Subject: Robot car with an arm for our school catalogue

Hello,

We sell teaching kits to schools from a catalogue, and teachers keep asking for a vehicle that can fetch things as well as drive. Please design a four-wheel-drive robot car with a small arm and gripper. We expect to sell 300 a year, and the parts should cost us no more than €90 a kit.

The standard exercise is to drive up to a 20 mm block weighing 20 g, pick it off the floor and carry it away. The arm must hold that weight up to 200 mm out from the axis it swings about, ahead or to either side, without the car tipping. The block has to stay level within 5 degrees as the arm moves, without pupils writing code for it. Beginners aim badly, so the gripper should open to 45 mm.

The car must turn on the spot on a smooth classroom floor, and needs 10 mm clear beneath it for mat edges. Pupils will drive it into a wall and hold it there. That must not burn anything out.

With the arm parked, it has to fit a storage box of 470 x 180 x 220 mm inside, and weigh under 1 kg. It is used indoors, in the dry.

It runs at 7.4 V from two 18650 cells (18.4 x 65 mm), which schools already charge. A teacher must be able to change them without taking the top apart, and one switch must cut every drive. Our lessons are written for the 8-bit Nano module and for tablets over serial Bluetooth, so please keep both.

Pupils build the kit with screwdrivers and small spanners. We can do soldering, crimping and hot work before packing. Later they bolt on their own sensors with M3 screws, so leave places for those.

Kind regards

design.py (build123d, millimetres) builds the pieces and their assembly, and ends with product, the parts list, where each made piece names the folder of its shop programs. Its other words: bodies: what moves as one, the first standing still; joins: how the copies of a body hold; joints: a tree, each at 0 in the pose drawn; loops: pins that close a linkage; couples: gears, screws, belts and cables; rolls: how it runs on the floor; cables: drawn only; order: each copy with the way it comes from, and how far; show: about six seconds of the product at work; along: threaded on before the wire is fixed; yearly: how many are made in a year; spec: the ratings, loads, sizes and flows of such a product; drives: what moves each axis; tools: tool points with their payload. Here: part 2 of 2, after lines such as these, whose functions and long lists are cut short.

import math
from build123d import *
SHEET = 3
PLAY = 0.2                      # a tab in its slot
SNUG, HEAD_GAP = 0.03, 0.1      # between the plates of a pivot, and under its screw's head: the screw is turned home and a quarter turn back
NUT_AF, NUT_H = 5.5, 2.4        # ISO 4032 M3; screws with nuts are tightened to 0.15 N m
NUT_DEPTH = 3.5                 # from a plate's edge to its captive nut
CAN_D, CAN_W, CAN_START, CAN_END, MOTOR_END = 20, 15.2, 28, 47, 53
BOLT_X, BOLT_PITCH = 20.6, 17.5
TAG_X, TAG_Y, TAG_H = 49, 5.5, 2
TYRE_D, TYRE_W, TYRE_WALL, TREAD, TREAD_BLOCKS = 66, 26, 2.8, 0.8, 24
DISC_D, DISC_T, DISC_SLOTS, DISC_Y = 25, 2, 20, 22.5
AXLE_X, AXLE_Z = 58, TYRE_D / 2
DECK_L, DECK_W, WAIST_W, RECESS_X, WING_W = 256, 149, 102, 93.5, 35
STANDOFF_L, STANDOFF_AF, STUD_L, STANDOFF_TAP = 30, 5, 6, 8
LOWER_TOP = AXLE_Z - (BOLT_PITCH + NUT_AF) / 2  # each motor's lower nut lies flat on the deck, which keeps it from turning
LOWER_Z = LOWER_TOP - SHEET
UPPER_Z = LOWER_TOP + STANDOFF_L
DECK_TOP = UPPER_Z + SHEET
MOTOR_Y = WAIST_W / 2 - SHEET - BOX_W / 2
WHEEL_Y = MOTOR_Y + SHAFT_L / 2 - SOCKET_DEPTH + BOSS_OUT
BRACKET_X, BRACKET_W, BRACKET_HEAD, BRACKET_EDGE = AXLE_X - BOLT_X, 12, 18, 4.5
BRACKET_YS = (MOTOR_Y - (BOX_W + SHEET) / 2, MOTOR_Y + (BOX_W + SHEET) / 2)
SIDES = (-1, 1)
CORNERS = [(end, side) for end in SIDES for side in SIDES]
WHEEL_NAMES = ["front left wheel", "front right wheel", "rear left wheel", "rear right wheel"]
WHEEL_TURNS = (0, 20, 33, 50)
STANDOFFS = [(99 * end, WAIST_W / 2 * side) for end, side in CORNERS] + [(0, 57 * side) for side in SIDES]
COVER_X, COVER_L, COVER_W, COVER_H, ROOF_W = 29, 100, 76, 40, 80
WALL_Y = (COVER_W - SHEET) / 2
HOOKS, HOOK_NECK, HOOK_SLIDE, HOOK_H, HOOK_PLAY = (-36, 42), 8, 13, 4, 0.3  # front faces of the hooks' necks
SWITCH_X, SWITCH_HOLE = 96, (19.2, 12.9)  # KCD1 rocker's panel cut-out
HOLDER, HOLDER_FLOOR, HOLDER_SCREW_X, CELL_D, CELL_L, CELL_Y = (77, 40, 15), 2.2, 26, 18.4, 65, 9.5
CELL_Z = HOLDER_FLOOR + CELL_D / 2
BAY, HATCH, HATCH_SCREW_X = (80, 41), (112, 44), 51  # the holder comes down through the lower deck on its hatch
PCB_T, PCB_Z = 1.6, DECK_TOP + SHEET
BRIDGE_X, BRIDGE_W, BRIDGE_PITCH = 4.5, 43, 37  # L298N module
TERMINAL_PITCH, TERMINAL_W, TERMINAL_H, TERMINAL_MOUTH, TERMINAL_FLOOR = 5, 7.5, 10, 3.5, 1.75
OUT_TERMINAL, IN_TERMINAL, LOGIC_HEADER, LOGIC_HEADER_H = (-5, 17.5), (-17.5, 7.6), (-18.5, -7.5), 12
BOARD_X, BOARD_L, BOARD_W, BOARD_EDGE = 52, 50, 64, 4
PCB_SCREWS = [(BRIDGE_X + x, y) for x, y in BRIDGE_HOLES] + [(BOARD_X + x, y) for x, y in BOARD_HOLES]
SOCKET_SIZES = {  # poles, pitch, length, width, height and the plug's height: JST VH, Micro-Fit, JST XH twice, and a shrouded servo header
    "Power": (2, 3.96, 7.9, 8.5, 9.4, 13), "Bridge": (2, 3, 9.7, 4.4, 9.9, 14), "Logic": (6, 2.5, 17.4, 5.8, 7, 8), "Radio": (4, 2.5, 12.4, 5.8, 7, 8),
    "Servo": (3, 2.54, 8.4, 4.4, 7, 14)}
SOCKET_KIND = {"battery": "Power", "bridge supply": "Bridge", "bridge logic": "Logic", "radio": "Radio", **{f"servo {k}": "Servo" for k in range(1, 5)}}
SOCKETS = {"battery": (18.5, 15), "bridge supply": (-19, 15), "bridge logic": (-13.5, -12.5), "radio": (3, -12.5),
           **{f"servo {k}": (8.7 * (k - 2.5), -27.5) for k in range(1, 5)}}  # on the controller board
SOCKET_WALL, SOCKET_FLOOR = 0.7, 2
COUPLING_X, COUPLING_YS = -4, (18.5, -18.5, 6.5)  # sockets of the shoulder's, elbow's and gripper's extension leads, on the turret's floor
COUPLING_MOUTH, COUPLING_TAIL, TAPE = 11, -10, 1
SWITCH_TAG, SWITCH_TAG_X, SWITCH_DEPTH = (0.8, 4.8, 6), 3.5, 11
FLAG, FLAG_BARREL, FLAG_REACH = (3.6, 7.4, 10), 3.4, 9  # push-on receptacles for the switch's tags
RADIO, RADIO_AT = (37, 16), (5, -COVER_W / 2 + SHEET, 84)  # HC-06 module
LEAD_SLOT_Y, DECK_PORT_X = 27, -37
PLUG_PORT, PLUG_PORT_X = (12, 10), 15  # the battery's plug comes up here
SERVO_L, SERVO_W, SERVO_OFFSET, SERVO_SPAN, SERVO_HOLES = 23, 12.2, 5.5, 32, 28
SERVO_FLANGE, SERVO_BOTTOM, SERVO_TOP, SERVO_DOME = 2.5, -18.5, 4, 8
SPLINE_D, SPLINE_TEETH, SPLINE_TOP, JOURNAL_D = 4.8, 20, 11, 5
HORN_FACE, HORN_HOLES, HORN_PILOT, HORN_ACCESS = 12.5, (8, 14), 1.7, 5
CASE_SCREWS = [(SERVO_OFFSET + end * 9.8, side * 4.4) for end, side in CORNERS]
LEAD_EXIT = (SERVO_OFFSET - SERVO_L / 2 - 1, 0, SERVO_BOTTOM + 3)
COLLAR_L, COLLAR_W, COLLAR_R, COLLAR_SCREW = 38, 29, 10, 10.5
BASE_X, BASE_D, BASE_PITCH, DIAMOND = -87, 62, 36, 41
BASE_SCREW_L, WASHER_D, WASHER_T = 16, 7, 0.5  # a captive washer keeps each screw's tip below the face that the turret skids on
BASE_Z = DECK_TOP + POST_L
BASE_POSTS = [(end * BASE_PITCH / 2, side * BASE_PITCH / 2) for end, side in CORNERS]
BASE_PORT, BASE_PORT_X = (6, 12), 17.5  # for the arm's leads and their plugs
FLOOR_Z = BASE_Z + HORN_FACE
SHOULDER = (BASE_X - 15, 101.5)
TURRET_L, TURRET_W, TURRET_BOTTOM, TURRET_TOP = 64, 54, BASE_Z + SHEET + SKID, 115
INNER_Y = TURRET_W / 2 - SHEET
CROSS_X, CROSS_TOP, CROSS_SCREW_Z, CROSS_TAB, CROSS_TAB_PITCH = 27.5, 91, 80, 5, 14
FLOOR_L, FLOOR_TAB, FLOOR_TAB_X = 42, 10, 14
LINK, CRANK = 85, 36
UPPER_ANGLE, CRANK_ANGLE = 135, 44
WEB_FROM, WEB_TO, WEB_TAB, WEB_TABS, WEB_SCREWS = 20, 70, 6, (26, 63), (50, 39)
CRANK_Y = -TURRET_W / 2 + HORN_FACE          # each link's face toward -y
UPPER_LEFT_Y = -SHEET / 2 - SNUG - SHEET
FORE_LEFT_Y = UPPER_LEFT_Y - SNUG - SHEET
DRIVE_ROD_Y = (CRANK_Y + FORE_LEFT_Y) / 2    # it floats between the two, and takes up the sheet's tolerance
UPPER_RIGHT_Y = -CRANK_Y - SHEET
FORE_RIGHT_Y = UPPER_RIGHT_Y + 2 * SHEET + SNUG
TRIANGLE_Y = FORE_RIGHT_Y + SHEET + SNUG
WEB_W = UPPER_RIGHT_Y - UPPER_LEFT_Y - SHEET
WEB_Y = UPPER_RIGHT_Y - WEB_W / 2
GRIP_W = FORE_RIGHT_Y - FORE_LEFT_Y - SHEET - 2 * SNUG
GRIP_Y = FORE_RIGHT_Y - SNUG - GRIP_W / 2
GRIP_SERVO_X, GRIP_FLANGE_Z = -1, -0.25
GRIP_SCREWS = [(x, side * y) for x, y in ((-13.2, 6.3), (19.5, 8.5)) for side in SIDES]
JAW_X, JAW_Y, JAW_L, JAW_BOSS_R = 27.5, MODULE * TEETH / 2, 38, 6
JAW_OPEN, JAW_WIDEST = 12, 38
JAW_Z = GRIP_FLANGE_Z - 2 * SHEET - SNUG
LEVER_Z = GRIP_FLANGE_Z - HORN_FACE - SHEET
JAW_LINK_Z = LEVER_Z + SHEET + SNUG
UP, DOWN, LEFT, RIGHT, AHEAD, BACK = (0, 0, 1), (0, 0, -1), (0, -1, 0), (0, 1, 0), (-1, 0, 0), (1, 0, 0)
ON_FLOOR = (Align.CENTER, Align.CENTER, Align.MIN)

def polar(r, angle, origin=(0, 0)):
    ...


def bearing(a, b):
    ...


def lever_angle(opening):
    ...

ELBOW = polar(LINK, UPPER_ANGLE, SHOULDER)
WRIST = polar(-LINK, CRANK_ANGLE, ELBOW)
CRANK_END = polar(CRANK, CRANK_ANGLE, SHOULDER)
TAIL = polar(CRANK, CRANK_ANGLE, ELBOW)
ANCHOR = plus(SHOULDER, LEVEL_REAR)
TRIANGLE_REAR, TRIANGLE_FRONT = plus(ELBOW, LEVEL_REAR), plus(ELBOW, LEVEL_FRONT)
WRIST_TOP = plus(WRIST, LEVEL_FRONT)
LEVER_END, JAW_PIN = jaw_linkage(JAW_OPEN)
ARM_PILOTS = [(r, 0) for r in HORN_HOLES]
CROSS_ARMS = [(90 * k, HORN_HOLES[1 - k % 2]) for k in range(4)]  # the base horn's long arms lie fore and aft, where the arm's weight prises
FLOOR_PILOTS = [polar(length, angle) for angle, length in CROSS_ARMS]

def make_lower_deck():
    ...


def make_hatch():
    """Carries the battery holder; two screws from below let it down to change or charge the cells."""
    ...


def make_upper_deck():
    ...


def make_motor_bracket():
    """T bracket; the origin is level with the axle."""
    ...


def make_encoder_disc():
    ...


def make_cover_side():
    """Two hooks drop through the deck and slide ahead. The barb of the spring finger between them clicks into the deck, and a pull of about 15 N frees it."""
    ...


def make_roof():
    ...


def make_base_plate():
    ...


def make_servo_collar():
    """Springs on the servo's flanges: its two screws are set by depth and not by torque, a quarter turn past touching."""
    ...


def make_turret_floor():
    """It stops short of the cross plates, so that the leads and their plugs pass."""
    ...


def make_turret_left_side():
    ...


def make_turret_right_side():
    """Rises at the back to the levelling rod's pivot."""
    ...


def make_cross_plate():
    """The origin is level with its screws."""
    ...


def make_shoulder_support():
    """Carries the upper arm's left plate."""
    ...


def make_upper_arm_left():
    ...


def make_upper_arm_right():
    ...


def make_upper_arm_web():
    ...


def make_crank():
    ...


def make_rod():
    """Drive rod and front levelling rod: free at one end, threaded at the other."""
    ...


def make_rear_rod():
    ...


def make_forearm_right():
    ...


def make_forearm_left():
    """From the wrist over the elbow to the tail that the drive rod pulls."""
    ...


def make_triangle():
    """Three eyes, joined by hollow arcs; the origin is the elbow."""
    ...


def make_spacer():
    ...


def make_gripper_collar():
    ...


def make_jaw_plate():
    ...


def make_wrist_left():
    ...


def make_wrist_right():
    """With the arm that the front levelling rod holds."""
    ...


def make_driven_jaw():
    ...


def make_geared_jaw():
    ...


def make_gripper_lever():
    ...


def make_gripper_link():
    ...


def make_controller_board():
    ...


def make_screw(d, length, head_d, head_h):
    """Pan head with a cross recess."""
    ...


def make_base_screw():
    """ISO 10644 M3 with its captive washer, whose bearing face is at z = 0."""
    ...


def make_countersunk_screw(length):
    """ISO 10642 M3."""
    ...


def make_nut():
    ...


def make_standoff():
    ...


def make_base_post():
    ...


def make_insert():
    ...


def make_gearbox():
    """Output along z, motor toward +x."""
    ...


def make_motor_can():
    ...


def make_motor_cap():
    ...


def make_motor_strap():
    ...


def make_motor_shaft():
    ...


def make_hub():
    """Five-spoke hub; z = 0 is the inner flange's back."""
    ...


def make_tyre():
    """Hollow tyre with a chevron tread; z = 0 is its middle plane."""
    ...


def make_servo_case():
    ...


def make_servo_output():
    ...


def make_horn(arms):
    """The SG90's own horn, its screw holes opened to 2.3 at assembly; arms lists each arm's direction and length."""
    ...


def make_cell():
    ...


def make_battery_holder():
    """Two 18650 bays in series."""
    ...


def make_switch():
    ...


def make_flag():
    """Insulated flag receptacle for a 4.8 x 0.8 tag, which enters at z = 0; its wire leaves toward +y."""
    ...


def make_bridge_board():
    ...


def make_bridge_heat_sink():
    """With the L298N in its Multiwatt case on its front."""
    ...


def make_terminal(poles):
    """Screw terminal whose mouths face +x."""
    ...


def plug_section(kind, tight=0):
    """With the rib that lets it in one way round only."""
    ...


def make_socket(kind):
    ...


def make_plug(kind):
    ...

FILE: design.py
def make_coupling():
    """The socket end of a servo extension lead, on its pad of foam tape at -x."""
    _, _, length, width, _, _ = SOCKET_SIZES["Servo"]
    with BuildPart() as coupling:
        with Locations((0, 0, COUPLING_TAIL)):
            Box(length, width, COUPLING_MOUTH - COUPLING_TAIL, align=ON_FLOOR)
            with Locations((-(length + TAPE) / 2, 0)):
                Box(TAPE, width, 12, align=ON_FLOOR)
        extrude(plug_section("Servo"), amount=COUPLING_MOUTH, mode=Mode.SUBTRACT)
    return coupling.part


def make_radio():
    """On its pad of foam tape, with the header at +x."""
    with BuildPart() as radio:
        Box(RADIO[0] - 8, RADIO[1] - 2, 1, align=ON_FLOOR)
        with Locations((0, 0, 1)):
            Box(*RADIO, PCB_T, align=ON_FLOOR)
        with Locations((-4, 0, 1 + PCB_T)):
            Box(27, 13, 2, align=ON_FLOOR)
        with Locations((RADIO[0] / 2 + 1, 0, 1 + PCB_T)):
            Box(8, 10.2, 2.5, align=ON_FLOOR)
    return radio.part


# ---------------------------------------------------------------- places

def facing(at, way, x_dir=None):
    """A place whose z points this way."""
    return Location(Plane(origin=at, x_dir=x_dir, z_dir=way) if x_dir else Plane(origin=at, z_dir=way))


def at_y(point, y):
    return (point[0], y, point[1])


def upright(point, y, angle=0):
    """A sheet piece in a plane of the arm, with its face toward -y at y."""
    return Pos(at_y(point, y + SHEET)) * Rot(90, 0, 0) * Rot(0, 0, angle)


def pivot(point, y, side):
    """A pivot screw whose head is on this side of the link whose -y face is at y."""
    return facing(at_y(point, y + SHEET / 2 + side * (SHEET / 2 + HEAD_GAP)), (0, side, 0))


MOTORS = [facing((end * AXLE_X, side * MOTOR_Y, AXLE_Z), (0, side, 0), (-end, 0, 0)) for end, side in CORNERS]
AXLES = [facing((end * AXLE_X, 0, AXLE_Z), (0, side, 0), BACK) * Rot(0, 0, turn) for (end, side), turn in zip(CORNERS, WHEEL_TURNS)]
MOTOR_BOLTS = [(end * BRACKET_X, side, AXLE_Z + k * BOLT_PITCH / 2) for end, side in CORNERS for k in SIDES]
BRIDGE = Pos(BRIDGE_X, 0, PCB_Z)
SOCKET_PLACES = {kind: [Pos(BOARD_X + x, y, PCB_Z + PCB_T) for name, (x, y) in SOCKETS.items() if SOCKET_KIND[name] == kind] for kind in SOCKET_SIZES}
COUPLING_Z = FLOOR_Z + SHEET + TAPE + SOCKET_SIZES["Servo"][2] / 2
COUPLINGS = [facing((BASE_X + COUPLING_X, y, COUPLING_Z), BACK, UP) for y in COUPLING_YS]
FLAGS = [Pos(SWITCH_X + end * SWITCH_TAG_X, 0, DECK_TOP - SWITCH_DEPTH - 0.3) * Rot(0, 0, 90 - 90 * end) for end in SIDES]
GRIP = Pos(at_y(WRIST, GRIP_Y)) * Rot(0, 0, 180)
SERVOS = [  # base, shoulder, elbow, gripper
    facing((BASE_X, 0, BASE_Z), UP, AHEAD),
    facing(at_y(SHOULDER, TURRET_W / 2), LEFT, BACK),
    facing(at_y(SHOULDER, -TURRET_W / 2), RIGHT, BACK),
    GRIP * Pos(GRIP_SERVO_X, 0, GRIP_FLANGE_Z) * Rot(180, 0, 0)]
HORNS = [servo * Rot(0, 0, turn) for servo, turn in zip(SERVOS, (0, UPPER_ANGLE, -CRANK_ANGLE, -lever_angle(JAW_OPEN)))]
HORN_SCREWS = [horn * Pos(*at, SPLINE_TOP) * Rot(180, 0, 0) for horn, pilots in zip(HORNS, (FLOOR_PILOTS, *[ARM_PILOTS] * 3)) for at in pilots]
COLLARS = [servo * Pos(0, 0, -SERVO_FLANGE - SHEET) for servo in SERVOS[:3]]
ALONG_UPPER = (math.cos(math.radians(UPPER_ANGLE)), 0, math.sin(math.radians(UPPER_ANGLE)))
ACROSS_UPPER = (ALONG_UPPER[2], 0, -ALONG_UPPER[0])
WEB = Location(Plane(origin=at_y(SHOULDER, WEB_Y), x_dir=ALONG_UPPER, z_dir=tuple(-v for v in ACROSS_UPPER)))
WEB_BOLTS = [(polar(x, UPPER_ANGLE, SHOULDER), side) for x, side in zip(WEB_SCREWS, SIDES)]

if __name__ == "__main__":
    m3 = {length: make_screw(3, length, 5.6, 2.4) for length in (6, 8, 10, 12, 14, 30)}
    nut, spacer, bracket, standoff, rod = make_nut(), make_spacer(), make_motor_bracket(), make_standoff(), make_rod()
    gearbox, can, cap, strap, shaft = make_gearbox(), make_motor_can(), make_motor_cap(), make_motor_strap(), make_motor_shaft()
    hub, tyre, disc, cell, terminal = make_hub(), make_tyre(), make_encoder_disc(), make_cell(), make_terminal(2)
    case, output, collar, arm_horn = make_servo_case(), make_servo_output(), make_servo_collar(), make_horn([(0, HORN_HOLES[1])])
    cross_horn, post, base_screw, flag, coupling = make_horn(CROSS_ARMS), make_base_post(), make_base_screw(), make_flag(), make_coupling()
    case_screw, centre_screw, horn_screw = make_screw(1.2, 6, 2.3, 0.8), make_screw(2, 6, 4, 1.6), make_screw(2.2, 5, 4, 1.6)
    cover_side, cross_plate, countersunk, insert = make_cover_side(), make_cross_plate(), make_countersunk_screw(8), make_insert()
    socket, plug = ({kind: make(kind) for kind in SOCKET_SIZES} for make in (make_socket, make_plug))
    assembly = Compound(children=[
        Pos(0, 0, LOWER_Z) * make_lower_deck(),  # Lower deck-1
        Pos(0, 0, UPPER_Z) * make_upper_deck(),  # Upper deck-1
        *[Pos(x, y, LOWER_TOP) * standoff for x, y in STANDOFFS],  # Standoff
        *[Pos(x, y, LOWER_Z - NUT_H) * nut for x, y in STANDOFFS],  # Standoff nut
        *[Pos(x, y, DECK_TOP) * m3[8] for x, y in STANDOFFS],  # Deck screw
        *[upright((end * BRACKET_X, AXLE_Z), side * y - SHEET / 2) * bracket for end, side in CORNERS for y in BRACKET_YS],  # Motor bracket
        *[place * gearbox for place in MOTORS],  # Gearbox
        *[place * can for place in MOTORS],  # Motor can
        *[place * cap for place in MOTORS],  # Motor cap
        *[place * strap for place in MOTORS],  # Motor strap
        *[axle * Pos(0, 0, MOTOR_Y) * shaft for axle in AXLES],  # Motor shaft
        *[facing((x, side * WAIST_W / 2, z), (0, side, 0)) * m3[30] for x, side, z in MOTOR_BOLTS],  # Motor screw
        *[facing((x, side * (BRACKET_YS[0] - SHEET / 2), z), (0, -side, 0), BACK) * nut for x, side, z in MOTOR_BOLTS],  # Motor nut
        *[axle * Pos(0, 0, DISC_Y) * disc for axle in AXLES],  # Encoder disc
        *[axle * Pos(0, 0, WHEEL_Y) * hub for axle in AXLES],  # Hub
        *[axle * Pos(0, 0, WHEEL_Y + TYRE_W / 2) * tyre for axle in AXLES],  # Tyre
        *[Pos(end * HATCH_SCREW_X, 0, LOWER_TOP) * insert for end in SIDES],  # Insert
        Pos(0, 0, LOWER_Z - SHEET) * make_hatch(),  # Hatch-1
        *[facing((end * HATCH_SCREW_X, 0, LOWER_Z - SHEET), DOWN) * m3[6] for end in SIDES],  # Hatch screw
        Pos(0, 0, LOWER_Z) * make_battery_holder(),  # Battery holder-1
        *[Pos(end * HOLDER_SCREW_X, 0, LOWER_Z + HOLDER_FLOOR) * countersunk for end in SIDES],  # Holder screw
        *[Pos(end * HOLDER_SCREW_X, 0, LOWER_Z - SHEET - NUT_H) * nut for end in SIDES],  # Holder nut
        *[facing((side * CELL_L / 2, side * CELL_Y, LOWER_Z + CELL_Z), (-side, 0, 0)) * cell for side in SIDES],  # Cell
        Pos(SWITCH_X, 0, DECK_TOP) * Rot(0, 0, 180) * make_switch(),  # Switch-1
        *[place * flag for place in FLAGS],  # Switch receptacle
        BRIDGE * make_bridge_board(),  # Bridge board-1
        BRIDGE * make_bridge_heat_sink(),  # Bridge heat sink-1
        *[BRIDGE * Pos(OUT_TERMINAL[0], side * OUT_TERMINAL[1], PCB_T) * Rot(0, 0, side * 90) * terminal for side in SIDES],  # Motor terminal
        BRIDGE * Pos(*IN_TERMINAL, PCB_T) * Rot(0, 0, 180) * make_terminal(3),  # Supply terminal-1
        Pos(BOARD_X, 0, PCB_Z) * make_controller_board(),  # Controller board-1
        *[place * socket["Power"] for place in SOCKET_PLACES["Power"]],  # Power socket
        *[place * plug["Power"] for place in SOCKET_PLACES["Power"]],  # Power plug
        *[place * socket["Bridge"] for place in SOCKET_PLACES["Bridge"]],  # Bridge socket
        *[place * plug["Bridge"] for place in SOCKET_PLACES["Bridge"]],  # Bridge plug
        *[place * socket["Logic"] for place in SOCKET_PLACES["Logic"]],  # Logic socket
        *[place * plug["Logic"] for place in SOCKET_PLACES["Logic"]],  # Logic plug
        *[place * socket["Radio"] for place in SOCKET_PLACES["Radio"]],  # Radio socket
        *[place * plug["Radio"] for place in SOCKET_PLACES["Radio"]],  # Radio plug
        *[place * socket["Servo"] for place in SOCKET_PLACES["Servo"]],  # Servo socket
        *[place * plug["Servo"] for place in SOCKET_PLACES["Servo"] + COUPLINGS],  # Servo plug
        *[place * coupling for place in COUPLINGS],  # Extension socket
        *[Pos(x, y, DECK_TOP) * spacer for x, y in PCB_SCREWS],  # Spacer
        *[Pos(x, y, PCB_Z + PCB_T) * m3[12] for x, y in PCB_SCREWS],  # Board screw
        *[Pos(x, y, UPPER_Z - NUT_H) * nut for x, y in PCB_SCREWS],  # Board nut
        facing(RADIO_AT, RIGHT, BACK) * make_radio(),  # Radio-1
        *[upright((COVER_X, DECK_TOP), side * WALL_Y - SHEET / 2) * cover_side for side in SIDES],  # Cover side
        Pos(COVER_X, 0, DECK_TOP + COVER_H) * make_roof(),  # Roof-1
        *[Pos(COVER_X, side * WALL_Y, DECK_TOP + COVER_H + SHEET) * m3[10] for side in SIDES],  # Roof screw
        *[facing((COVER_X, side * WALL_Y, DECK_TOP + COVER_H - NUT_DEPTH), DOWN, RIGHT) * nut for side in SIDES],  # Roof nut
        Pos(BASE_X, 0, BASE_Z) * make_base_plate(),  # Base plate-1
        *[Pos(BASE_X + x, y, DECK_TOP) * post for x, y in BASE_POSTS],  # Base post
        *[facing((BASE_X + x, y, UPPER_Z), DOWN) * base_screw for x, y in BASE_POSTS],  # Base screw
        *[place * case for place in SERVOS],  # Servo case
        *[place * Pos(x, y, SERVO_BOTTOM + 0.8) * Rot(180, 0, 0) * case_screw for place in SERVOS for x, y in CASE_SCREWS],  # Servo case screw
        *[place * output for place in HORNS],  # Servo output
        HORNS[0] * cross_horn,  # Cross horn-1
        *[place * arm_horn for place in HORNS[1:]],  # Arm horn
        *[place * Pos(0, 0, HORN_FACE) * centre_screw for place in HORNS],  # Centre screw
        *[place * horn_screw for place in HORN_SCREWS],  # Horn screw
        *[place * collar for place in COLLARS],  # Servo collar
        *[place * Pos(SERVO_OFFSET, side * COLLAR_SCREW) * Rot(180, 0, 0) * m3[10] for place in COLLARS for side in SIDES],  # Collar screw
        Pos(BASE_X, 0, FLOOR_Z) * make_turret_floor(),  # Turret floor-1
        upright(SHOULDER, -TURRET_W / 2) * make_turret_left_side(),  # Turret left side-1
        upright(SHOULDER, INNER_Y) * make_turret_right_side(),  # Turret right side-1
        *[facing((BASE_X + end * CROSS_X - SHEET / 2, 0, CROSS_SCREW_Z), BACK, RIGHT) * cross_plate for end in SIDES],  # Cross plate
        *[facing((BASE_X + end * CROSS_X, side * TURRET_W / 2, CROSS_SCREW_Z), (0, side, 0)) * m3[12] for end, side in CORNERS],  # Turret screw
        *[facing((BASE_X + end * CROSS_X, side * (INNER_Y - NUT_DEPTH), CROSS_SCREW_Z), (0, -side, 0), BACK) * nut for end, side in CORNERS],  # Turret nut
        upright(SHOULDER, -SHEET / 2) * make_shoulder_support(),  # Shoulder support-1
        upright(SHOULDER, UPPER_LEFT_Y, UPPER_ANGLE) * make_upper_arm_left(),  # Upper arm left-1
        upright(SHOULDER, UPPER_RIGHT_Y, UPPER_ANGLE) * make_upper_arm_right(),  # Upper arm right-1
        WEB * Pos(0, 0, -SHEET / 2) * make_upper_arm_web(),  # Upper arm web-1
        *[facing(at_y(at, WEB_Y + side * (WEB_W / 2 + SHEET)), (0, side, 0)) * m3[12] for at, side in WEB_BOLTS],  # Web screw
        *[facing(at_y(at, WEB_Y + side * (WEB_W / 2 - NUT_DEPTH)), (0, -side, 0), ACROSS_UPPER) * nut for at, side in WEB_BOLTS],  # Web nut
        upright(SHOULDER, CRANK_Y, CRANK_ANGLE) * make_crank(),  # Crank-1
        upright(CRANK_END, DRIVE_ROD_Y, UPPER_ANGLE) * rod,  # Rod-1
        upright(WRIST_TOP, FORE_RIGHT_Y, CRANK_ANGLE) * rod,  # Rod-2
        upright(ANCHOR, FORE_RIGHT_Y, UPPER_ANGLE) * make_rear_rod(),  # Rear rod-1
        upright(WRIST, FORE_LEFT_Y, CRANK_ANGLE) * make_forearm_left(),  # Forearm left-1
        upright(WRIST, FORE_RIGHT_Y, CRANK_ANGLE) * make_forearm_right(),  # Forearm right-1
        upright(ELBOW, TRIANGLE_Y) * make_triangle(),  # Triangle-1
        upright(ELBOW, UPPER_RIGHT_Y + SHEET + SNUG / 2) * spacer,  # Spacer-9
        upright(ANCHOR, FORE_RIGHT_Y + SHEET + SNUG) * spacer,  # Spacer-10
        pivot(SHOULDER, UPPER_LEFT_Y, -1) * m3[8],  # Pivot screw-1
        pivot(ELBOW, FORE_LEFT_Y, -1) * m3[8],  # Pivot screw-2
        pivot(CRANK_END, DRIVE_ROD_Y, 1) * m3[8],  # Pivot screw-3
        pivot(TAIL, FORE_LEFT_Y, 1) * m3[8],  # Pivot screw-4
        pivot(TRIANGLE_REAR, TRIANGLE_Y, 1) * m3[8],  # Pivot screw-5
        pivot(TRIANGLE_FRONT, TRIANGLE_Y, 1) * m3[8],  # Pivot screw-6
        pivot(ELBOW, TRIANGLE_Y, 1) * m3[14],  # Elbow pivot-1
        pivot(ANCHOR, INNER_Y, 1) * m3[12],  # Anchor pivot-1
        GRIP * Pos(0, 0, GRIP_FLANGE_Z - SHEET) * make_jaw_plate(),  # Jaw plate-1
        GRIP * Pos(0, 0, GRIP_FLANGE_Z + SERVO_FLANGE) * make_gripper_collar(),  # Gripper collar-1
        *[GRIP * Pos(x, y, GRIP_FLANGE_Z + SERVO_FLANGE + SHEET) * m3[10] for x, y in GRIP_SCREWS],  # Collar screw
        GRIP * upright((0, 0), GRIP_W / 2 - SHEET) * make_wrist_left(),  # Wrist left-1
        GRIP * upright((0, 0), -GRIP_W / 2) * make_wrist_right(),  # Wrist right-1
        GRIP * Pos(JAW_X, JAW_Y, JAW_Z) * Rot(0, 0, JAW_OPEN) * make_driven_jaw(),  # Driven jaw-1
        GRIP * Pos(JAW_X, -JAW_Y, JAW_Z + SHEET) * Rot(180, 0, JAW_OPEN) * make_geared_jaw(),  # Geared jaw-1
        *[GRIP * Pos(JAW_X, side * JAW_Y, GRIP_FLANGE_Z + HEAD_GAP) * m3[8] for side in (1, -1)],  # Pivot screw
        GRIP * Pos(GRIP_SERVO_X, 0, LEVER_Z) * Rot(0, 0, lever_angle(JAW_OPEN)) * make_gripper_lever(),  # Gripper lever-1
        GRIP * Pos(*LEVER_END, JAW_LINK_Z) * Rot(0, 0, bearing(LEVER_END, JAW_PIN)) * make_gripper_link(),  # Gripper link-1
        GRIP * Pos(*LEVER_END, JAW_LINK_Z + SHEET + HEAD_GAP) * m3[6],  # Short pivot-1
        pivot(WRIST, FORE_LEFT_Y, -1) * m3[6],  # Short pivot-2
        pivot(WRIST, FORE_RIGHT_Y, 1) * m3[6],  # Short pivot-3
        pivot(WRIST_TOP, FORE_RIGHT_Y, 1) * m3[6],  # Short pivot-4
        GRIP * Pos(*JAW_PIN, JAW_Z + SHEET + HEAD_GAP) * m3[10],  # Jaw pin-1
        GRIP * Pos(*JAW_PIN, JAW_LINK_Z + SHEET) * spacer,  # Spacer-11
    ])


# ---------------------------------------------------------------- product

def copies(name, *numbers):
    return [f"{name}-{n}" for n in numbers]


def first(name, count):
    return copies(name, *range(1, count + 1))


def acrylic(*names):
    return {name: {"folder": name.lower().replace(" ", "_"), "material": "acrylic", "finish": "#161618 plastic"} for name in names}


def thread(male, d, pitch, top, bottom):
    return {"male": male, "d": d, "pitch": pitch, "from": [0, 0, top], "to": [0, 0, bottom]}


def forming_screw(length, d=3, pitch=0.5):
    return {"bought": f"{d} x {length} cross-recessed pan head screw, blunt, that forms its own thread in plastic", "material": "steel", "finish": "zinc steel",
            "grams": round((0.013 * d + 0.005 * length) * d**2, 2), "threads": [thread(True, d, -pitch, 0, -length)]}


def part_of(unit, material, finish, grams, **more):
    return {"bought": unit, "material": material, "finish": finish, "grams": grams, **more}


def in_gripper(point, z=0):
    return tuple((GRIP * Pos(*point, z)).position)


def hinge(name, on, moves, at, axis, span=None):
    return {"name": name, "type": "hinge", "on": on, "moves": moves, "at": at, "axis": axis, **({"range": span} if span else {})}


def put(names, way, travel=20):
    return {"put": [names] if isinstance(names, str) else names, "from": way, "travel": travel}


def start(names):
    return {"put": [names] if isinstance(names, str) else names}


def servo(n):
    return [f"Servo case-{n}", *copies("Servo case screw", *range(4 * n - 3, 4 * n + 1))]


def horn_set(n):
    """What turns with servo n."""
    horn, screws = ("Cross horn-1", first("Horn screw", 4)) if n == 1 else (f"Arm horn-{n - 1}", copies("Horn screw", 2 * n + 1, 2 * n + 2))
    return [f"Servo output-{n}", horn, f"Centre screw-{n}", *screws]


def horn_steps(n, lever, out):
    """The horn is screwed to its lever aside; then both go on the spline of servo n, whose shaft points out."""
    back = [-v for v in out]
    _, horn, centre, *screws = horn_set(n)
    return [{"group": f"lever {n}", "steps": [start(lever), put(horn, back, 10), put(screws, back, 10)]}, put(f"@lever {n}", out, 8), put(centre, out, 10)]


def servo_steps(n, plate, out):
    back = [-v for v in out]
    return [start(plate), put([*servo(n), f"Servo output-{n}"], back, 20), put(f"Servo collar-{n}", back, 25), put(copies("Collar screw", 2 * n - 1, 2 * n), back, 12)]


def gearmotor_steps(n, side):
    """The motor lies on the deck; one hand holds the inner bracket in its slot, and the other brings the outer one with both screws in it."""
    unit = [f"{name}-{n}" for name in ("Gearbox", "Motor can", "Motor cap", "Motor strap", "Motor shaft")]
    inner, outer = copies("Motor bracket", 2 * n - 1, 2 * n)
    lower_nut, upper_nut = copies("Motor nut", 2 * n - 1, 2 * n)
    inward, outward = (0, -side, 0), (0, side, 0)
    return [{"group": f"gearmotor {n}", "steps": [start(unit), put(f"Encoder disc-{n}", inward, 10)]}, put(f"@gearmotor {n}", UP, 35),
            {"group": f"outer bracket {n}", "steps": [start(outer), put(copies("Motor screw", 2 * n - 1, 2 * n), outward, 35)]},
            put(inner, DOWN, 35), put(lower_nut, UP, 35), put(f"@outer bracket {n}", outward, 40), put(upper_nut, inward, 8)]


GEARMOTOR = "TT gear motor 3 to 6 V, 48:1, 200 rpm"
WHEEL = "TT wheel 66 x 26, five-spoke hub with rubber tyre"
SERVO = "SG90 micro servo 4.8 to 6 V, 0.17 N m"
L298N = "L298N dual H-bridge module 5 to 35 V, 2 x 2 A"

CONNECTORS = {"Power": ("JST VH 2-pole 10 A", "white plastic"), "Bridge": ("Micro-Fit 3.0 2-pole 7 A", "black plastic"), "Logic": ("JST XH 6-pole 3 A", "white plastic"),
              "Radio": ("JST XH 4-pole 3 A", "white plastic"), "Servo": ("keyed servo 3-pole 3 A", "black plastic")}
BOARD_SOCKETS, PLUGS = ([name for kind, places in SOCKET_PLACES.items() for name in first(f"{kind} {half}", len(places))] for half in ("socket", "plug"))
ARM_PLUGS = copies("Servo plug", 5, 6, 7)
M3_NUT = {"bought": "ISO4032 M3"}
SERVO_DRIVE = {"rated": 0.085, "peak": 0.17, "speed": 500, "brake": False}  # peak is the stall torque, and rated is half of it
WHEEL_DRIVE = {"rated": 0.04, "peak": 0.05, "speed": 1200, "brake": False}  # peak is the stall at the 1 A that the bridge gives a motor
GRIP_SHUT, GRIP_WIDEST = (lever_angle(angle) - lever_angle(JAW_OPEN) for angle in (0, JAW_WIDEST))
BRIDGE_UNIT = ["Bridge board-1", "Bridge heat sink-1", *first("Motor terminal", 2), "Supply terminal-1"]


def cable(d, finish, *runs):
    """A cable along straight runs, each (body, corner, corner, ...), with every corner bent to 3.3 diameters."""
    stops = [(body, Vector(corner)) for body, *corners in runs for corner in corners]
    ways = [(b - a).normalized() for (_, a), (_, b) in zip(stops, stops[1:])]
    through = [[stops[0][0], stops[0][1], ways[0]]]
    for (body, corner), before, after in zip(stops[1:], ways, ways[1:]):
        reach = max(3.3 * d * math.tan(math.radians(before.get_angle(after)) / 2), 0.5)
        through += [[body, corner - before * reach, before], [body, corner + after * reach, after]]
    through.append([stops[-1][0], stops[-1][1], ways[-1]])
    return {"d": d, "finish": finish, "through": [[body, tuple(at), tuple(way)] for body, at, way in through]}


def into_plug(name, height, pole=0):
    """From this height down into a plug on the controller board."""
    (x, y), (_, pitch, _, _, _, plug_h) = SOCKETS[name], SOCKET_SIZES[SOCKET_KIND[name]]
    x += BOARD_X + pole * pitch / 2
    return (x, y, height), (x, y, PCB_Z + PCB_T + SOCKET_FLOOR + plug_h - 1)


def motor_wire(end, side, tag):
    """From a motor's upper or lower tag to the bridge; front and rear motors face each other, so their wires cross."""
    pole = tag * end
    x, z = BRIDGE_X + OUT_TERMINAL[0] + pole * TERMINAL_PITCH / 2 + end * 0.7, AXLE_Z + tag * TAG_Y
    return cable(THIN, RED if pole > 0 else BLACK, (
        "chassis", (end * (AXLE_X - TAG_X), side * (MOTOR_Y - CAN_W / 2 - TAG_H), z), (x, side * 23.5, z),
        (x, side * LEAD_SLOT_Y, TERMINAL_Z), (x, side * (OUT_TERMINAL[1] + TERMINAL_FLOOR), TERMINAL_Z)))


def lead_exit(n, out=0):
    return tuple((SERVOS[n - 1] * Pos(LEAD_EXIT) * Pos(-out, 0, 0)).position)


def under_deck(n, y):
    """The last run of servo n's lead: under the upper deck, up through the left slot, and over to its plug."""
    x, height = PLUG_PORT_X + 3 - 2.2 * n, 79 + 2 * n
    return (x, y, UNDER_DECK), (x, -LEAD_SLOT_Y, UNDER_DECK), (x, -LEAD_SLOT_Y, height), *into_plug(f"servo {n}", height)


def in_coupling(n, along):
    """A point on the axis of servo n's coupling."""
    return tuple((COUPLINGS[n - 2] * Pos(0, 0, along)).position)


def into_coupling(n, z):
    """From this height down behind servo n's coupling, and ahead into its plug."""
    plug_end = SOCKET_FLOOR + SOCKET_SIZES["Servo"][5]
    x, y, _ = behind = in_coupling(n, plug_end + 7)
    return (x, y, z), behind, in_coupling(n, plug_end - 1)


def extension(n, port_y, z):
    """Down in front of the turret's floor, in a slack half turn round the base servo, and down through the base plate and the deck."""
    x, y = BASE_X - FLOOR_L / 2 - 2, COUPLING_YS[n - 2]
    side, port_x = math.copysign(1, y), BASE_X + BASE_PORT_X
    return cable(THIN, BROWN, ("turret", in_coupling(n, COUPLING_TAIL), (x, y, COUPLING_Z), (x, y, z), (BASE_X - 10, side * 21, z)),
                 ("chassis", (BASE_X + 7, side * 21, z), (port_x + 1.5, side * 12, z), (port_x, port_y, z), (port_x, port_y, UNDER_DECK), *under_deck(n, port_y)))


def side_servo_lead(n, side):
    """Round the front edge of the turret's side, and back along its inner face."""
    x, low = BASE_X - TURRET_L / 2 - 3, CROSS_TOP + 2.5
    (_, y, z), inside = lead_exit(n), COUPLING_YS[n - 2]
    return cable(THIN, BROWN, ("turret", lead_exit(n), (x, y, z), (x, side * TURRET_W / 2, low), (x, inside, low), *into_coupling(n, low)))


def on_upper_arm(along, above):
    return tuple((WEB * Pos(along, 0, -above)).position)


def on_forearm(along, y):
    return at_y(polar(along, CRANK_ANGLE, WRIST), y)


def bridge_feed(pole):
    y, height = IN_TERMINAL[1] + (pole + 1) * TERMINAL_PITCH / 2, 82 + pole
    mouth = BRIDGE_X + IN_TERMINAL[0] - TERMINAL_FLOOR
    return cable(THICK, RED if pole > 0 else BLACK, ("chassis", *into_plug("bridge supply", height, -pole)[::-1], (BRIDGE_X, 14.5, height),
                                                    (mouth - 6.5, y, height), (mouth - 6.5, y, TERMINAL_Z), (mouth, y, TERMINAL_Z)))


THIN, THICK = 1.2, 1.6      # 24 AWG wire and flat leads; 20 AWG wire
RED, BLACK, BROWN, GREY = "#a81c18 rubber", "black rubber", "#5c3018 rubber", "dark grey rubber"
TERMINAL_Z, UNDER_DECK, ON_BASE = PCB_Z + PCB_T + TERMINAL_MOUTH, UPPER_Z - 5.5, BASE_Z + SHEET + 2.3
FLAG_IN, FLAG_OUT = (tuple((place * Pos(0, FLAG_REACH, FLAG[0] / 2 - FLAG[2])).position) for place in FLAGS)
HOLDER_END, CELL_AXIS = HOLDER[0] / 2, LOWER_Z + CELL_Z

# Supply rails and what hangs on them
#   Battery, 7.4 V, 7 A: two 18650 cells -> the holder's protection board -> rocker switch in the plus lead (the stop: it cuts every drive) -> J1 -> fuse F1.
#     The holder's harness is crimped beforehand: two receptacles for the switch, and the only plug that fits J1.
#   Bridge, 7.4 V, 4 A: J2 -> the L298N's supply terminal. Channel A feeds both left motors and channel B both right ones, by a red and a black
#     wire a motor; J3 gives it ENA, IN1 to IN4 and ENB by a flat six-core lead. Running, the motors get about 5.6 V. Stalled on full cells,
#     the bridge drops 3.7 V and cells, fuse, shunt and leads 0.8 V, which leaves 3.9 V on two motors of 4 ohm: just under 2 A a channel.
#     The shunt R8 gives this current to the Nano's A6; it drops ENA and ENB after 1 s over 3.2 A, or when the mean of 30 s passes 1.8 A (4.5 W in the sink).
#   Servos, 5 V, 3 A: step-down converter U1 -> J5 base, J6 shoulder, J7 elbow, J8 gripper, 0.65 A each when stalled, by flat three-core leads
#     that also carry their pulses. The base servo's own 250 mm lead reaches J5; the other three end in the turret, in the sockets of extension leads.
#     Driver and potentiometer are inside each servo; there are no brakes.
#   Logic, 5 V, 0.2 A: the Nano's own regulator -> J4 -> the radio, by a flat four-core lead.
CABLES = [
    *[motor_wire(end, side, tag) for end, side in CORNERS for tag in SIDES],
    # both battery leads have a loop of slack, so that the hatch comes down on them
    cable(THICK, RED, ("chassis", (HOLDER_END, -CELL_Y, CELL_AXIS), (HOLDER_END + 7, -CELL_Y, CELL_AXIS), (HOLDER_END + 7, -CELL_Y, UNDER_DECK),
                       (62, -CELL_Y, UNDER_DECK), (62, -CELL_Y, LOWER_TOP + 3), (74, -CELL_Y, LOWER_TOP + 3), (74, -CELL_Y, FLAG_IN[2] + 1),
                       (84, -17, FLAG_IN[2]), (FLAG_IN[0], -17, FLAG_IN[2]), FLAG_IN)),
    cable(THICK, RED, ("chassis", FLAG_OUT, (FLAG_OUT[0], 17, FLAG_OUT[2]), (85, 17, FLAG_OUT[2]), (70, 12, UNDER_DECK),
                       (PLUG_PORT_X + 1.5, 12, UNDER_DECK), (PLUG_PORT_X + 1.5, LEAD_SLOT_Y, UNDER_DECK), (PLUG_PORT_X + 1.5, LEAD_SLOT_Y, 85),
                       *into_plug("battery", 85, -1))),
    cable(THICK, BLACK, ("chassis", (HOLDER_END, CELL_Y, CELL_AXIS), (70, CELL_Y, CELL_AXIS), (70, CELL_Y, UNDER_DECK),
                         (PLUG_PORT_X - 1.5, CELL_Y, UNDER_DECK), (PLUG_PORT_X - 1.5, LEAD_SLOT_Y, UNDER_DECK), (PLUG_PORT_X - 1.5, LEAD_SLOT_Y, 87),
                         *into_plug("battery", 87, 1))),
    *[bridge_feed(pole) for pole in SIDES],
    cable(THIN, GREY, ("chassis", *into_plug("bridge logic", 79)[::-1], (28, -14.5, 79), (BRIDGE_X, -14.5, 79), (BRIDGE_X + LOGIC_HEADER[0], LOGIC_HEADER[1], 79),
                       (BRIDGE_X + LOGIC_HEADER[0], LOGIC_HEADER[1], PCB_Z + PCB_T + LOGIC_HEADER_H))),
    cable(THIN, GREY, ("chassis", *into_plug("radio", 91)[::-1], (44, RADIO_AT[1] + 3.8, 91), (35, RADIO_AT[1] + 3.8, RADIO_AT[2]),
                       (RADIO_AT[0] + RADIO[0] / 2 + 5, RADIO_AT[1] + 3.8, RADIO_AT[2]))),
    cable(THIN, BROWN, ("chassis", lead_exit(1), lead_exit(1, 4), (BASE_X + BASE_PORT_X + 6, 0, UNDER_DECK), *under_deck(1, 0))),
    side_servo_lead(2, 1),
    side_servo_lead(3, -1),
    cable(THIN, BROWN,
          ("gripper", lead_exit(4), lead_exit(4, 6)),
          ("forearm", on_forearm(36, FORE_LEFT_Y + SHEET + 0.8), on_forearm(60, FORE_LEFT_Y + SHEET + 0.8)),
          ("upper arm", on_upper_arm(LINK + 2, 3), *[on_upper_arm(along, above) for along, above in ((66, 3), (59.5, -4.2), (30, -4.2), (22.5, 3), (12, 3))]),
          ("turret", (SHOULDER[0] + 8, WEB_Y, SHOULDER[1] + 3), *into_coupling(4, CROSS_TOP + 2.5))),
    extension(2, 4, ON_BASE),
    extension(3, -4, ON_BASE),
    extension(4, 2, ON_BASE + 1.5),
]

product = {
    "name": "4WD robot car with arm",
    "yearly": 300,
    "pieces": {
        **acrylic("Lower deck", "Upper deck", "Motor bracket", "Hatch", "Cover side", "Roof", "Base plate", "Servo collar", "Turret floor",
                  "Turret left side", "Turret right side", "Cross plate", "Shoulder support", "Upper arm left", "Upper arm right", "Upper arm web",
                  "Crank", "Rod", "Rear rod", "Forearm left", "Forearm right", "Triangle", "Spacer", "Jaw plate", "Gripper collar", "Wrist left",
                  "Wrist right", "Driven jaw", "Geared jaw", "Gripper lever", "Gripper link"),
        "Encoder disc": {"folder": "encoder_disc", "material": "acetal (POM)", "finish": "black plastic"},
        "Controller board": {"folder": "controller_board", "material": "FR4", "finish": "black plastic"},
        "Standoff": part_of("brass hexagon standoff M3 x 30 + 6, male and female", "brass", "brass", 5.2,
                            threads=[thread(True, 3, 0.5, 0, -STUD_L), thread(False, 3, 0.5, STANDOFF_L, STANDOFF_L - STANDOFF_TAP)]),
        "Base post": part_of("plain round spacer 4.5 x 10 for M3, nickel-plated brass", "brass", "zinc steel", 0.7),
        "Hub": part_of(WHEEL, "ABS", "#f0d818 plastic", 13),
        "Tyre": part_of(WHEEL, "rubber NR", "black rubber", 22),
        "Gearbox": part_of(GEARMOTOR, "ABS", "#e8c410 plastic", 12),
        "Motor can": part_of(GEARMOTOR, "steel", "zinc steel", 15),
        "Motor cap": part_of(GEARMOTOR, "PA6", "black plastic", 2),
        "Motor strap": part_of(GEARMOTOR, "PVC", "clear", 0.6),
        "Motor shaft": part_of(GEARMOTOR, "acetal (POM)", "white plastic", 1),
        "Servo case": part_of(SERVO, "PC", "#1a1ee0 plastic", 8.3),
        "Servo case screw": part_of(SERVO, "steel", "zinc steel", 0.1),
        "Servo output": part_of(SERVO, "acetal (POM)", "white plastic", 0.3, threads=[thread(False, 2, 0.4, SPLINE_TOP, SPLINE_TOP - 5)]),
        "Cross horn": part_of("SG90 cross horn, 20 teeth", "PA6", "white plastic", 0.5),
        "Arm horn": part_of("SG90 single-arm horn, 20 teeth", "PA6", "white plastic", 0.3),
        "Bridge board": part_of(L298N, "FR4", "#c0201c plastic", 9),
        "Bridge heat sink": part_of(L298N, "aluminium", "black paint", 13),
        "Motor terminal": part_of(L298N, "PA6", "#2c9fd8 plastic", 1.3),
        "Supply terminal": part_of(L298N, "PA6", "#2c9fd8 plastic", 2),
        "Radio": part_of("HC-06 Bluetooth serial module 5 V 40 mA, on foam tape", "FR4", "#2a2f78 plastic", 4),
        "Battery holder": part_of("battery holder for two 18650 cells in series, with spring clip contacts and 2S protection board", "ABS", "black plastic", 18),
        **{f"{kind} socket": part_of(f"{series} board socket", "PA6", colour, 0.6) for kind, (series, colour) in CONNECTORS.items()},
        **{f"{kind} plug": part_of(f"{series} crimp plug", "PA6", colour, 0.4) for kind, (series, colour) in CONNECTORS.items()},
        "Extension socket": part_of("servo extension lead 3-core 3 A, 500 mm: its socket, on foam tape", "PA6", "black plastic", 0.8),
        "Switch receptacle": part_of("insulated flag receptacle 4.8 x 0.8, 10 A, crimped", "brass", "#a81c18 plastic", 0.6),
        "Cell": {"bought": "CELL 18650", "finish": "#6fa0e0 plastic"},
        "Switch": {"bought": "SWITCH rocker", "finish": "black plastic"},
        **{name: {"bought": f"ISO7045 M3x{length}"} for name, length in (
            ("Deck screw", 8), ("Roof screw", 10), ("Board screw", 12), ("Turret screw", 12), ("Web screw", 12),
            ("Hatch screw", 6), ("Motor screw", 30))},
        **{name: forming_screw(length) for name, length in (
            ("Short pivot", 6), ("Pivot screw", 8), ("Collar screw", 10), ("Jaw pin", 10), ("Anchor pivot", 12), ("Elbow pivot", 14))},
        "Base screw": part_of(f"3 x {BASE_SCREW_L} cross-recessed pan head screw with captive washer, blunt, that forms its own thread in plastic",
                              "steel", "zinc steel", 1.2, threads=[thread(True, 3, -0.5, 0, WASHER_T - BASE_SCREW_L)]),
        **{f"{name} nut": M3_NUT for name in ("Standoff", "Holder", "Board", "Roof", "Motor", "Turret", "Web")},
        "Insert": {"bought": "INSERT M3x3"},
        "Holder screw": {"bought": "ISO10642 M3x8"},
        "Centre screw": {"bought": "ISO7045 M2x6"},
        "Horn screw": forming_screw(5, d=2.2, pitch=0.8),
    },
    "bodies": {
        "chassis": ["Lower deck-1"],
        **{wheel: [f"{name}-{n}" for name in ("Motor shaft", "Encoder disc", "Hub", "Tyre")] for n, wheel in enumerate(WHEEL_NAMES, 1)},
        "turret": [*horn_set(1), "Turret floor-1", "Turret left side-1", "Turret right side-1", *first("Cross plate", 2), *first("Turret screw", 4),
                   *first("Turret nut", 4), "Shoulder support-1", "Pivot screw-1", *servo(2), *servo(3), *copies("Servo collar", 2, 3), *copies("Collar screw", 3, 4, 5, 6),
                   *first("Extension socket", 3), *ARM_PLUGS],
        "upper arm": [*horn_set(2), "Upper arm left-1", "Upper arm right-1", "Upper arm web-1", *first("Web screw", 2), *first("Web nut", 2),
                      "Pivot screw-2", "Elbow pivot-1", "Spacer-9"],
        "crank": [*horn_set(3), "Crank-1", "Pivot screw-3"],
        "drive rod": ["Rod-1", "Pivot screw-4"],
        "forearm": ["Forearm left-1"],
        "right forearm": ["Forearm right-1"],
        "rear rod": ["Rear rod-1", "Anchor pivot-1", "Pivot screw-5", "Spacer-10"],
        "triangle": ["Triangle-1"],
        "front rod": ["Rod-2", "Pivot screw-6"],
        "gripper": ["Jaw plate-1", "Gripper collar-1", "Wrist left-1", "Wrist right-1", *servo(4), *copies("Collar screw", 7, 8, 9, 10),
                    *copies("Short pivot", 2, 3, 4)],
        "gripper lever": [*horn_set(4), "Gripper lever-1", "Short pivot-1"],
        "gripper link": ["Gripper link-1", "Jaw pin-1", "Spacer-11"],
        "driven jaw": ["Driven jaw-1", "Pivot screw-7"],
        "geared jaw": ["Geared jaw-1", "Pivot screw-8"],
    },
    "joins": [
        *[[f"{name}-{n}", f"Motor shaft-{n}", "press"] for name in ("Hub", "Encoder disc") for n in range(1, 5)],
        *[[side, "Upper deck-1", "snap"] for side in first("Cover side", 2)],
        *[[insert, "Lower deck-1", "press"] for insert in first("Insert", 2)],  # their knurl is melted in with a hot tip
        *[[cell, "Battery holder-1", "clamp"] for cell in first("Cell", 2)],  # held between the holder's sprung contacts
        *[[socket, "Controller board-1", "solder"] for socket in BOARD_SOCKETS],
        *[[plug, socket, "press"] for plug, socket in zip(PLUGS + ARM_PLUGS, BOARD_SOCKETS + first("Extension socket", 3))],  # held by contact friction
        *[[flag, "Switch-1", "press"] for flag in first("Switch receptacle", 2)],  # likewise; all pull off by hand
        *[[socket, "Turret floor-1", "glue"] for socket in first("Extension socket", 3)],  # double-sided foam tape
        ["Switch-1", "Upper deck-1", "snap"],
        ["Radio-1", "Cover side-1", "glue"],  # double-sided foam tape
    ],
    "joints": [
        *[hinge(wheel, "chassis", wheel, (end * AXLE_X, side * MOTOR_Y, AXLE_Z), LEFT) for wheel, (end, side) in zip(WHEEL_NAMES, CORNERS)],
        hinge("base", "chassis", "turret", (BASE_X, 0, BASE_Z + SERVO_TOP), UP, [-90, 90]),
        # As on all arms of this pattern, the controller ties the ranges together: it keeps elbow and shoulder within 65 degrees of each other
        # (links meet from 75), and the elbow under 30 while the base is turned more than 75 (the gripper would meet a front tyre)
        hinge("shoulder", "turret", "upper arm", at_y(SHOULDER, INNER_Y), LEFT, [-55, 43]),
        hinge("elbow", "turret", "crank", at_y(SHOULDER, -INNER_Y), LEFT, [-40, 45]),
        hinge("forearm pivot", "upper arm", "forearm", at_y(ELBOW, FORE_LEFT_Y + SHEET / 2), LEFT),
        hinge("drive rod pivot", "crank", "drive rod", at_y(CRANK_END, DRIVE_ROD_Y + SHEET / 2), LEFT),
        hinge("right forearm pivot", "upper arm", "right forearm", at_y(ELBOW, FORE_RIGHT_Y + SHEET / 2), LEFT),
        hinge("triangle pivot", "upper arm", "triangle", at_y(ELBOW, TRIANGLE_Y + SHEET / 2), LEFT),
        hinge("rear rod pivot", "turret", "rear rod", at_y(ANCHOR, INNER_Y + SHEET / 2), LEFT),
        hinge("front rod pivot", "triangle", "front rod", at_y(TRIANGLE_FRONT, TRIANGLE_Y + SHEET / 2), LEFT),
        hinge("wrist", "forearm", "gripper", at_y(WRIST, FORE_LEFT_Y + SHEET / 2), LEFT),
        hinge("grip", "gripper", "gripper lever", in_gripper((GRIP_SERVO_X, 0), -SERVO_TOP), UP, [GRIP_SHUT, GRIP_WIDEST]),
        hinge("gripper link pivot", "gripper lever", "gripper link", in_gripper(LEVER_END, JAW_LINK_Z + SHEET / 2), UP),
        hinge("driven jaw pivot", "gripper", "driven jaw", in_gripper((JAW_X, JAW_Y), GRIP_FLANGE_Z - SHEET / 2), UP, [-JAW_OPEN, JAW_WIDEST - JAW_OPEN]),
        hinge("geared jaw pivot", "gripper", "geared jaw", in_gripper((JAW_X, -JAW_Y), GRIP_FLANGE_Z - SHEET / 2), UP),
    ],
    "loops": [
        {"between": ["drive rod", "forearm"], "at": at_y(TAIL, FORE_LEFT_Y + SHEET / 2), "axis": LEFT},
        {"between": ["rear rod", "triangle"], "at": at_y(TRIANGLE_REAR, TRIANGLE_Y + SHEET / 2), "axis": LEFT},
        {"between": ["front rod", "gripper"], "at": at_y(WRIST_TOP, FORE_RIGHT_Y + SHEET / 2), "axis": LEFT},
        {"between": ["right forearm", "gripper"], "at": at_y(WRIST, FORE_RIGHT_Y + SHEET / 2), "axis": LEFT},
        {"between": ["gripper link", "driven jaw"], "at": in_gripper(JAW_PIN, JAW_Z + SHEET / 2), "axis": UP},
    ],
    "couples": [{"follows": "geared jaw pivot", "drive": "driven jaw pivot", "ratio": -1, "between": ["Geared jaw-1", "Driven jaw-1"]}],
    "rolls": {"along": AHEAD, "wheels": [[wheel, f"Tyre-{n}"] for n, wheel in enumerate(WHEEL_NAMES, 1)]},
    "drives": [
        *[{"joint": wheel, "by": [f"Gearbox-{n}", f"Motor shaft-{n}"], **WHEEL_DRIVE} for n, wheel in enumerate(WHEEL_NAMES, 1)],
        *[{"joint": joint, "by": [f"Servo case-{n}", f"Servo output-{n}"], **SERVO_DRIVE} for n, joint in enumerate(("base", "shoulder", "elbow", "grip"), 1)],
    ],
    "tools": [{"on": "Jaw plate-1", "at": in_gripper((JAW_X + JAW_L - 4, 0), JAW_Z + SHEET / 2), "payload_kg": 0.02}],
    "cables": CABLES,
    "order": [
        start("Lower deck-1"), put(first("Insert", 2), UP, 6),
        *[step for n, (_, side) in enumerate(CORNERS, 1) for step in gearmotor_steps(n, side)],
        put(first("Standoff", 6), UP, 10), put(first("Standoff nut", 6), DOWN, 6),
        {"group": "base", "steps": servo_steps(1, "Base plate-1", UP)},
        {"group": "controller", "steps": [start("Controller board-1"), put(BOARD_SOCKETS, UP, 10)]},
        {"group": "upper deck", "steps": [
            start("Upper deck-1"), put(first("Base post", 4), UP, 5), put("@base", UP, 25), put(first("Base screw", 4), DOWN, 20), put("Switch-1", UP),
            put(first("Spacer", 8), UP, 5), put(BRIDGE_UNIT, UP), put("@controller", UP), put(first("Board screw", 8), UP), put(first("Board nut", 8), DOWN, 8)]},
        put("@upper deck", UP, 30), put(first("Deck screw", 6), UP, 12),
        {"group": "battery", "steps": [start("Hatch-1"), put("Battery holder-1", UP), put(first("Holder screw", 2), UP), put(first("Holder nut", 2), DOWN, 6),
                                       put(first("Cell", 2), UP, 25)]},
        put("@battery", DOWN, 30), put(first("Hatch screw", 2), DOWN, 10),
        *[{"put": [flag], "path": [[0, 0, -7], [45, 0, 0]]} for flag in first("Switch receptacle", 2)],
        *horn_steps(1, "Turret floor-1", UP),
        {"group": "right side", "steps": [*servo_steps(2, "Turret right side-1", LEFT), *horn_steps(2, "Upper arm right-1", LEFT)]},
        {"group": "left side", "steps": [*servo_steps(3, "Turret left side-1", RIGHT), *horn_steps(3, "Crank-1", RIGHT),
                                         put("Rod-1", RIGHT, 10), put("Pivot screw-3", RIGHT, 10)]},
        {"group": "turret middle", "steps": [
            start("Upper arm web-1"), put(first("Web nut", 2), ACROSS_UPPER, 10), put("Upper arm left-1", LEFT, 8), put("Web screw-1", LEFT, 15),
            put("Shoulder support-1", RIGHT, 25), put("Pivot screw-1", LEFT, 10), put("Cross plate-1", AHEAD, 8), put("Cross plate-2", BACK, 8),
            put(copies("Turret nut", 1, 2), AHEAD, 8), put(copies("Turret nut", 3, 4), BACK, 8)]},
        put("@right side", RIGHT, 45), put("@turret middle", LEFT, 60), put(copies("Turret screw", 2, 4), RIGHT, 15), put("Web screw-2", RIGHT, 15),
        {"put": first("Extension socket", 3), "path": [[0, 0, 2], [15, 0, 0], [0, 0, 45]]},
        put("Forearm left-1", LEFT, 10), put("Pivot screw-2", LEFT, 10),
        put("@left side", LEFT, 25), put(copies("Turret screw", 1, 3), LEFT, 15), put("Pivot screw-4", RIGHT, 10),
        put(copies("Spacer", 9), RIGHT, 10), put("Forearm right-1", RIGHT, 10),
        put("Rear rod-1", ACROSS_UPPER, 25), put("Spacer-10", ACROSS_UPPER, 15), put("Anchor pivot-1", RIGHT, 15),
        put("Triangle-1", RIGHT, 10), put(["Elbow pivot-1", "Pivot screw-5"], RIGHT, 15),
        {"group": "gripper", "steps": [
            start("Jaw plate-1"), put([*servo(4), "Servo output-4"], UP), put(["Wrist left-1", "Wrist right-1"], UP, 10), put("Gripper collar-1", UP, 25),
            put(copies("Collar screw", 7, 8, 9, 10), UP, 25), put("Driven jaw-1", DOWN, 8), put("Geared jaw-1", DOWN, 8), put(copies("Pivot screw", 7, 8), UP, 10),
            *horn_steps(4, "Gripper lever-1", DOWN), put("Gripper link-1", LEFT, 25), put("Short pivot-1", UP, 10),
            put("Spacer-11", LEFT, 12), put("Jaw pin-1", UP)]},
        put("@gripper", AHEAD, 40), put("Short pivot-2", LEFT, 12), put("Short pivot-3", RIGHT, 12),
        put("Rod-2", at_y(polar(1, CRANK_ANGLE + 90), 0), 15), put(["Pivot screw-6", "Short pivot-4"], RIGHT, 10),
        {"put": ARM_PLUGS, "path": [[10, 0, 0], [0, 0, 12], [30, 0, 0]]},
        {"put": first("Cover side", 2), "path": [[HOOK_SLIDE + PLAY / 2, 0, 0], [0, 0, 15]]},
        {"put": ["Radio-1"], "path": [[0, 3, 0], [0, 0, 25]]},
        put(PLUGS, UP, 12),
        put("Roof nut-1", LEFT, 8), put("Roof nut-2", RIGHT, 8), put("Roof-1", UP, 10), put(first("Roof screw", 2), UP, 15),
        *[put([f"Hub-{n}", f"Tyre-{n}"], (0, side, 0), 15) for n, (_, side) in enumerate(CORNERS, 1)],
    ],
    "show": [
        {"move": {"roll": 120, "grip": GRIP_WIDEST}, "seconds": 1},
        {"move": {"shoulder": 42, "elbow": 43}, "seconds": 0.9},
        {"move": {"grip": GRIP_SHUT}, "seconds": 0.4},
        {"move": {"shoulder": -25, "elbow": -25}, "seconds": 1},
        {"move": {"base": 65, "roll": 0}, "seconds": 1},
        {"move": {"shoulder": 42, "elbow": 43}, "seconds": 1},
        {"move": {"grip": GRIP_WIDEST}, "seconds": 0.4},
        {"move": {"shoulder": 0, "elbow": 0}, "seconds": 0.6},
        {"move": {"base": 0, "grip": 0}, "seconds": 0.6},
    ],
    "spec": {"grams": 820, "size": [415, 160, 192], "volts": 7.4},
}
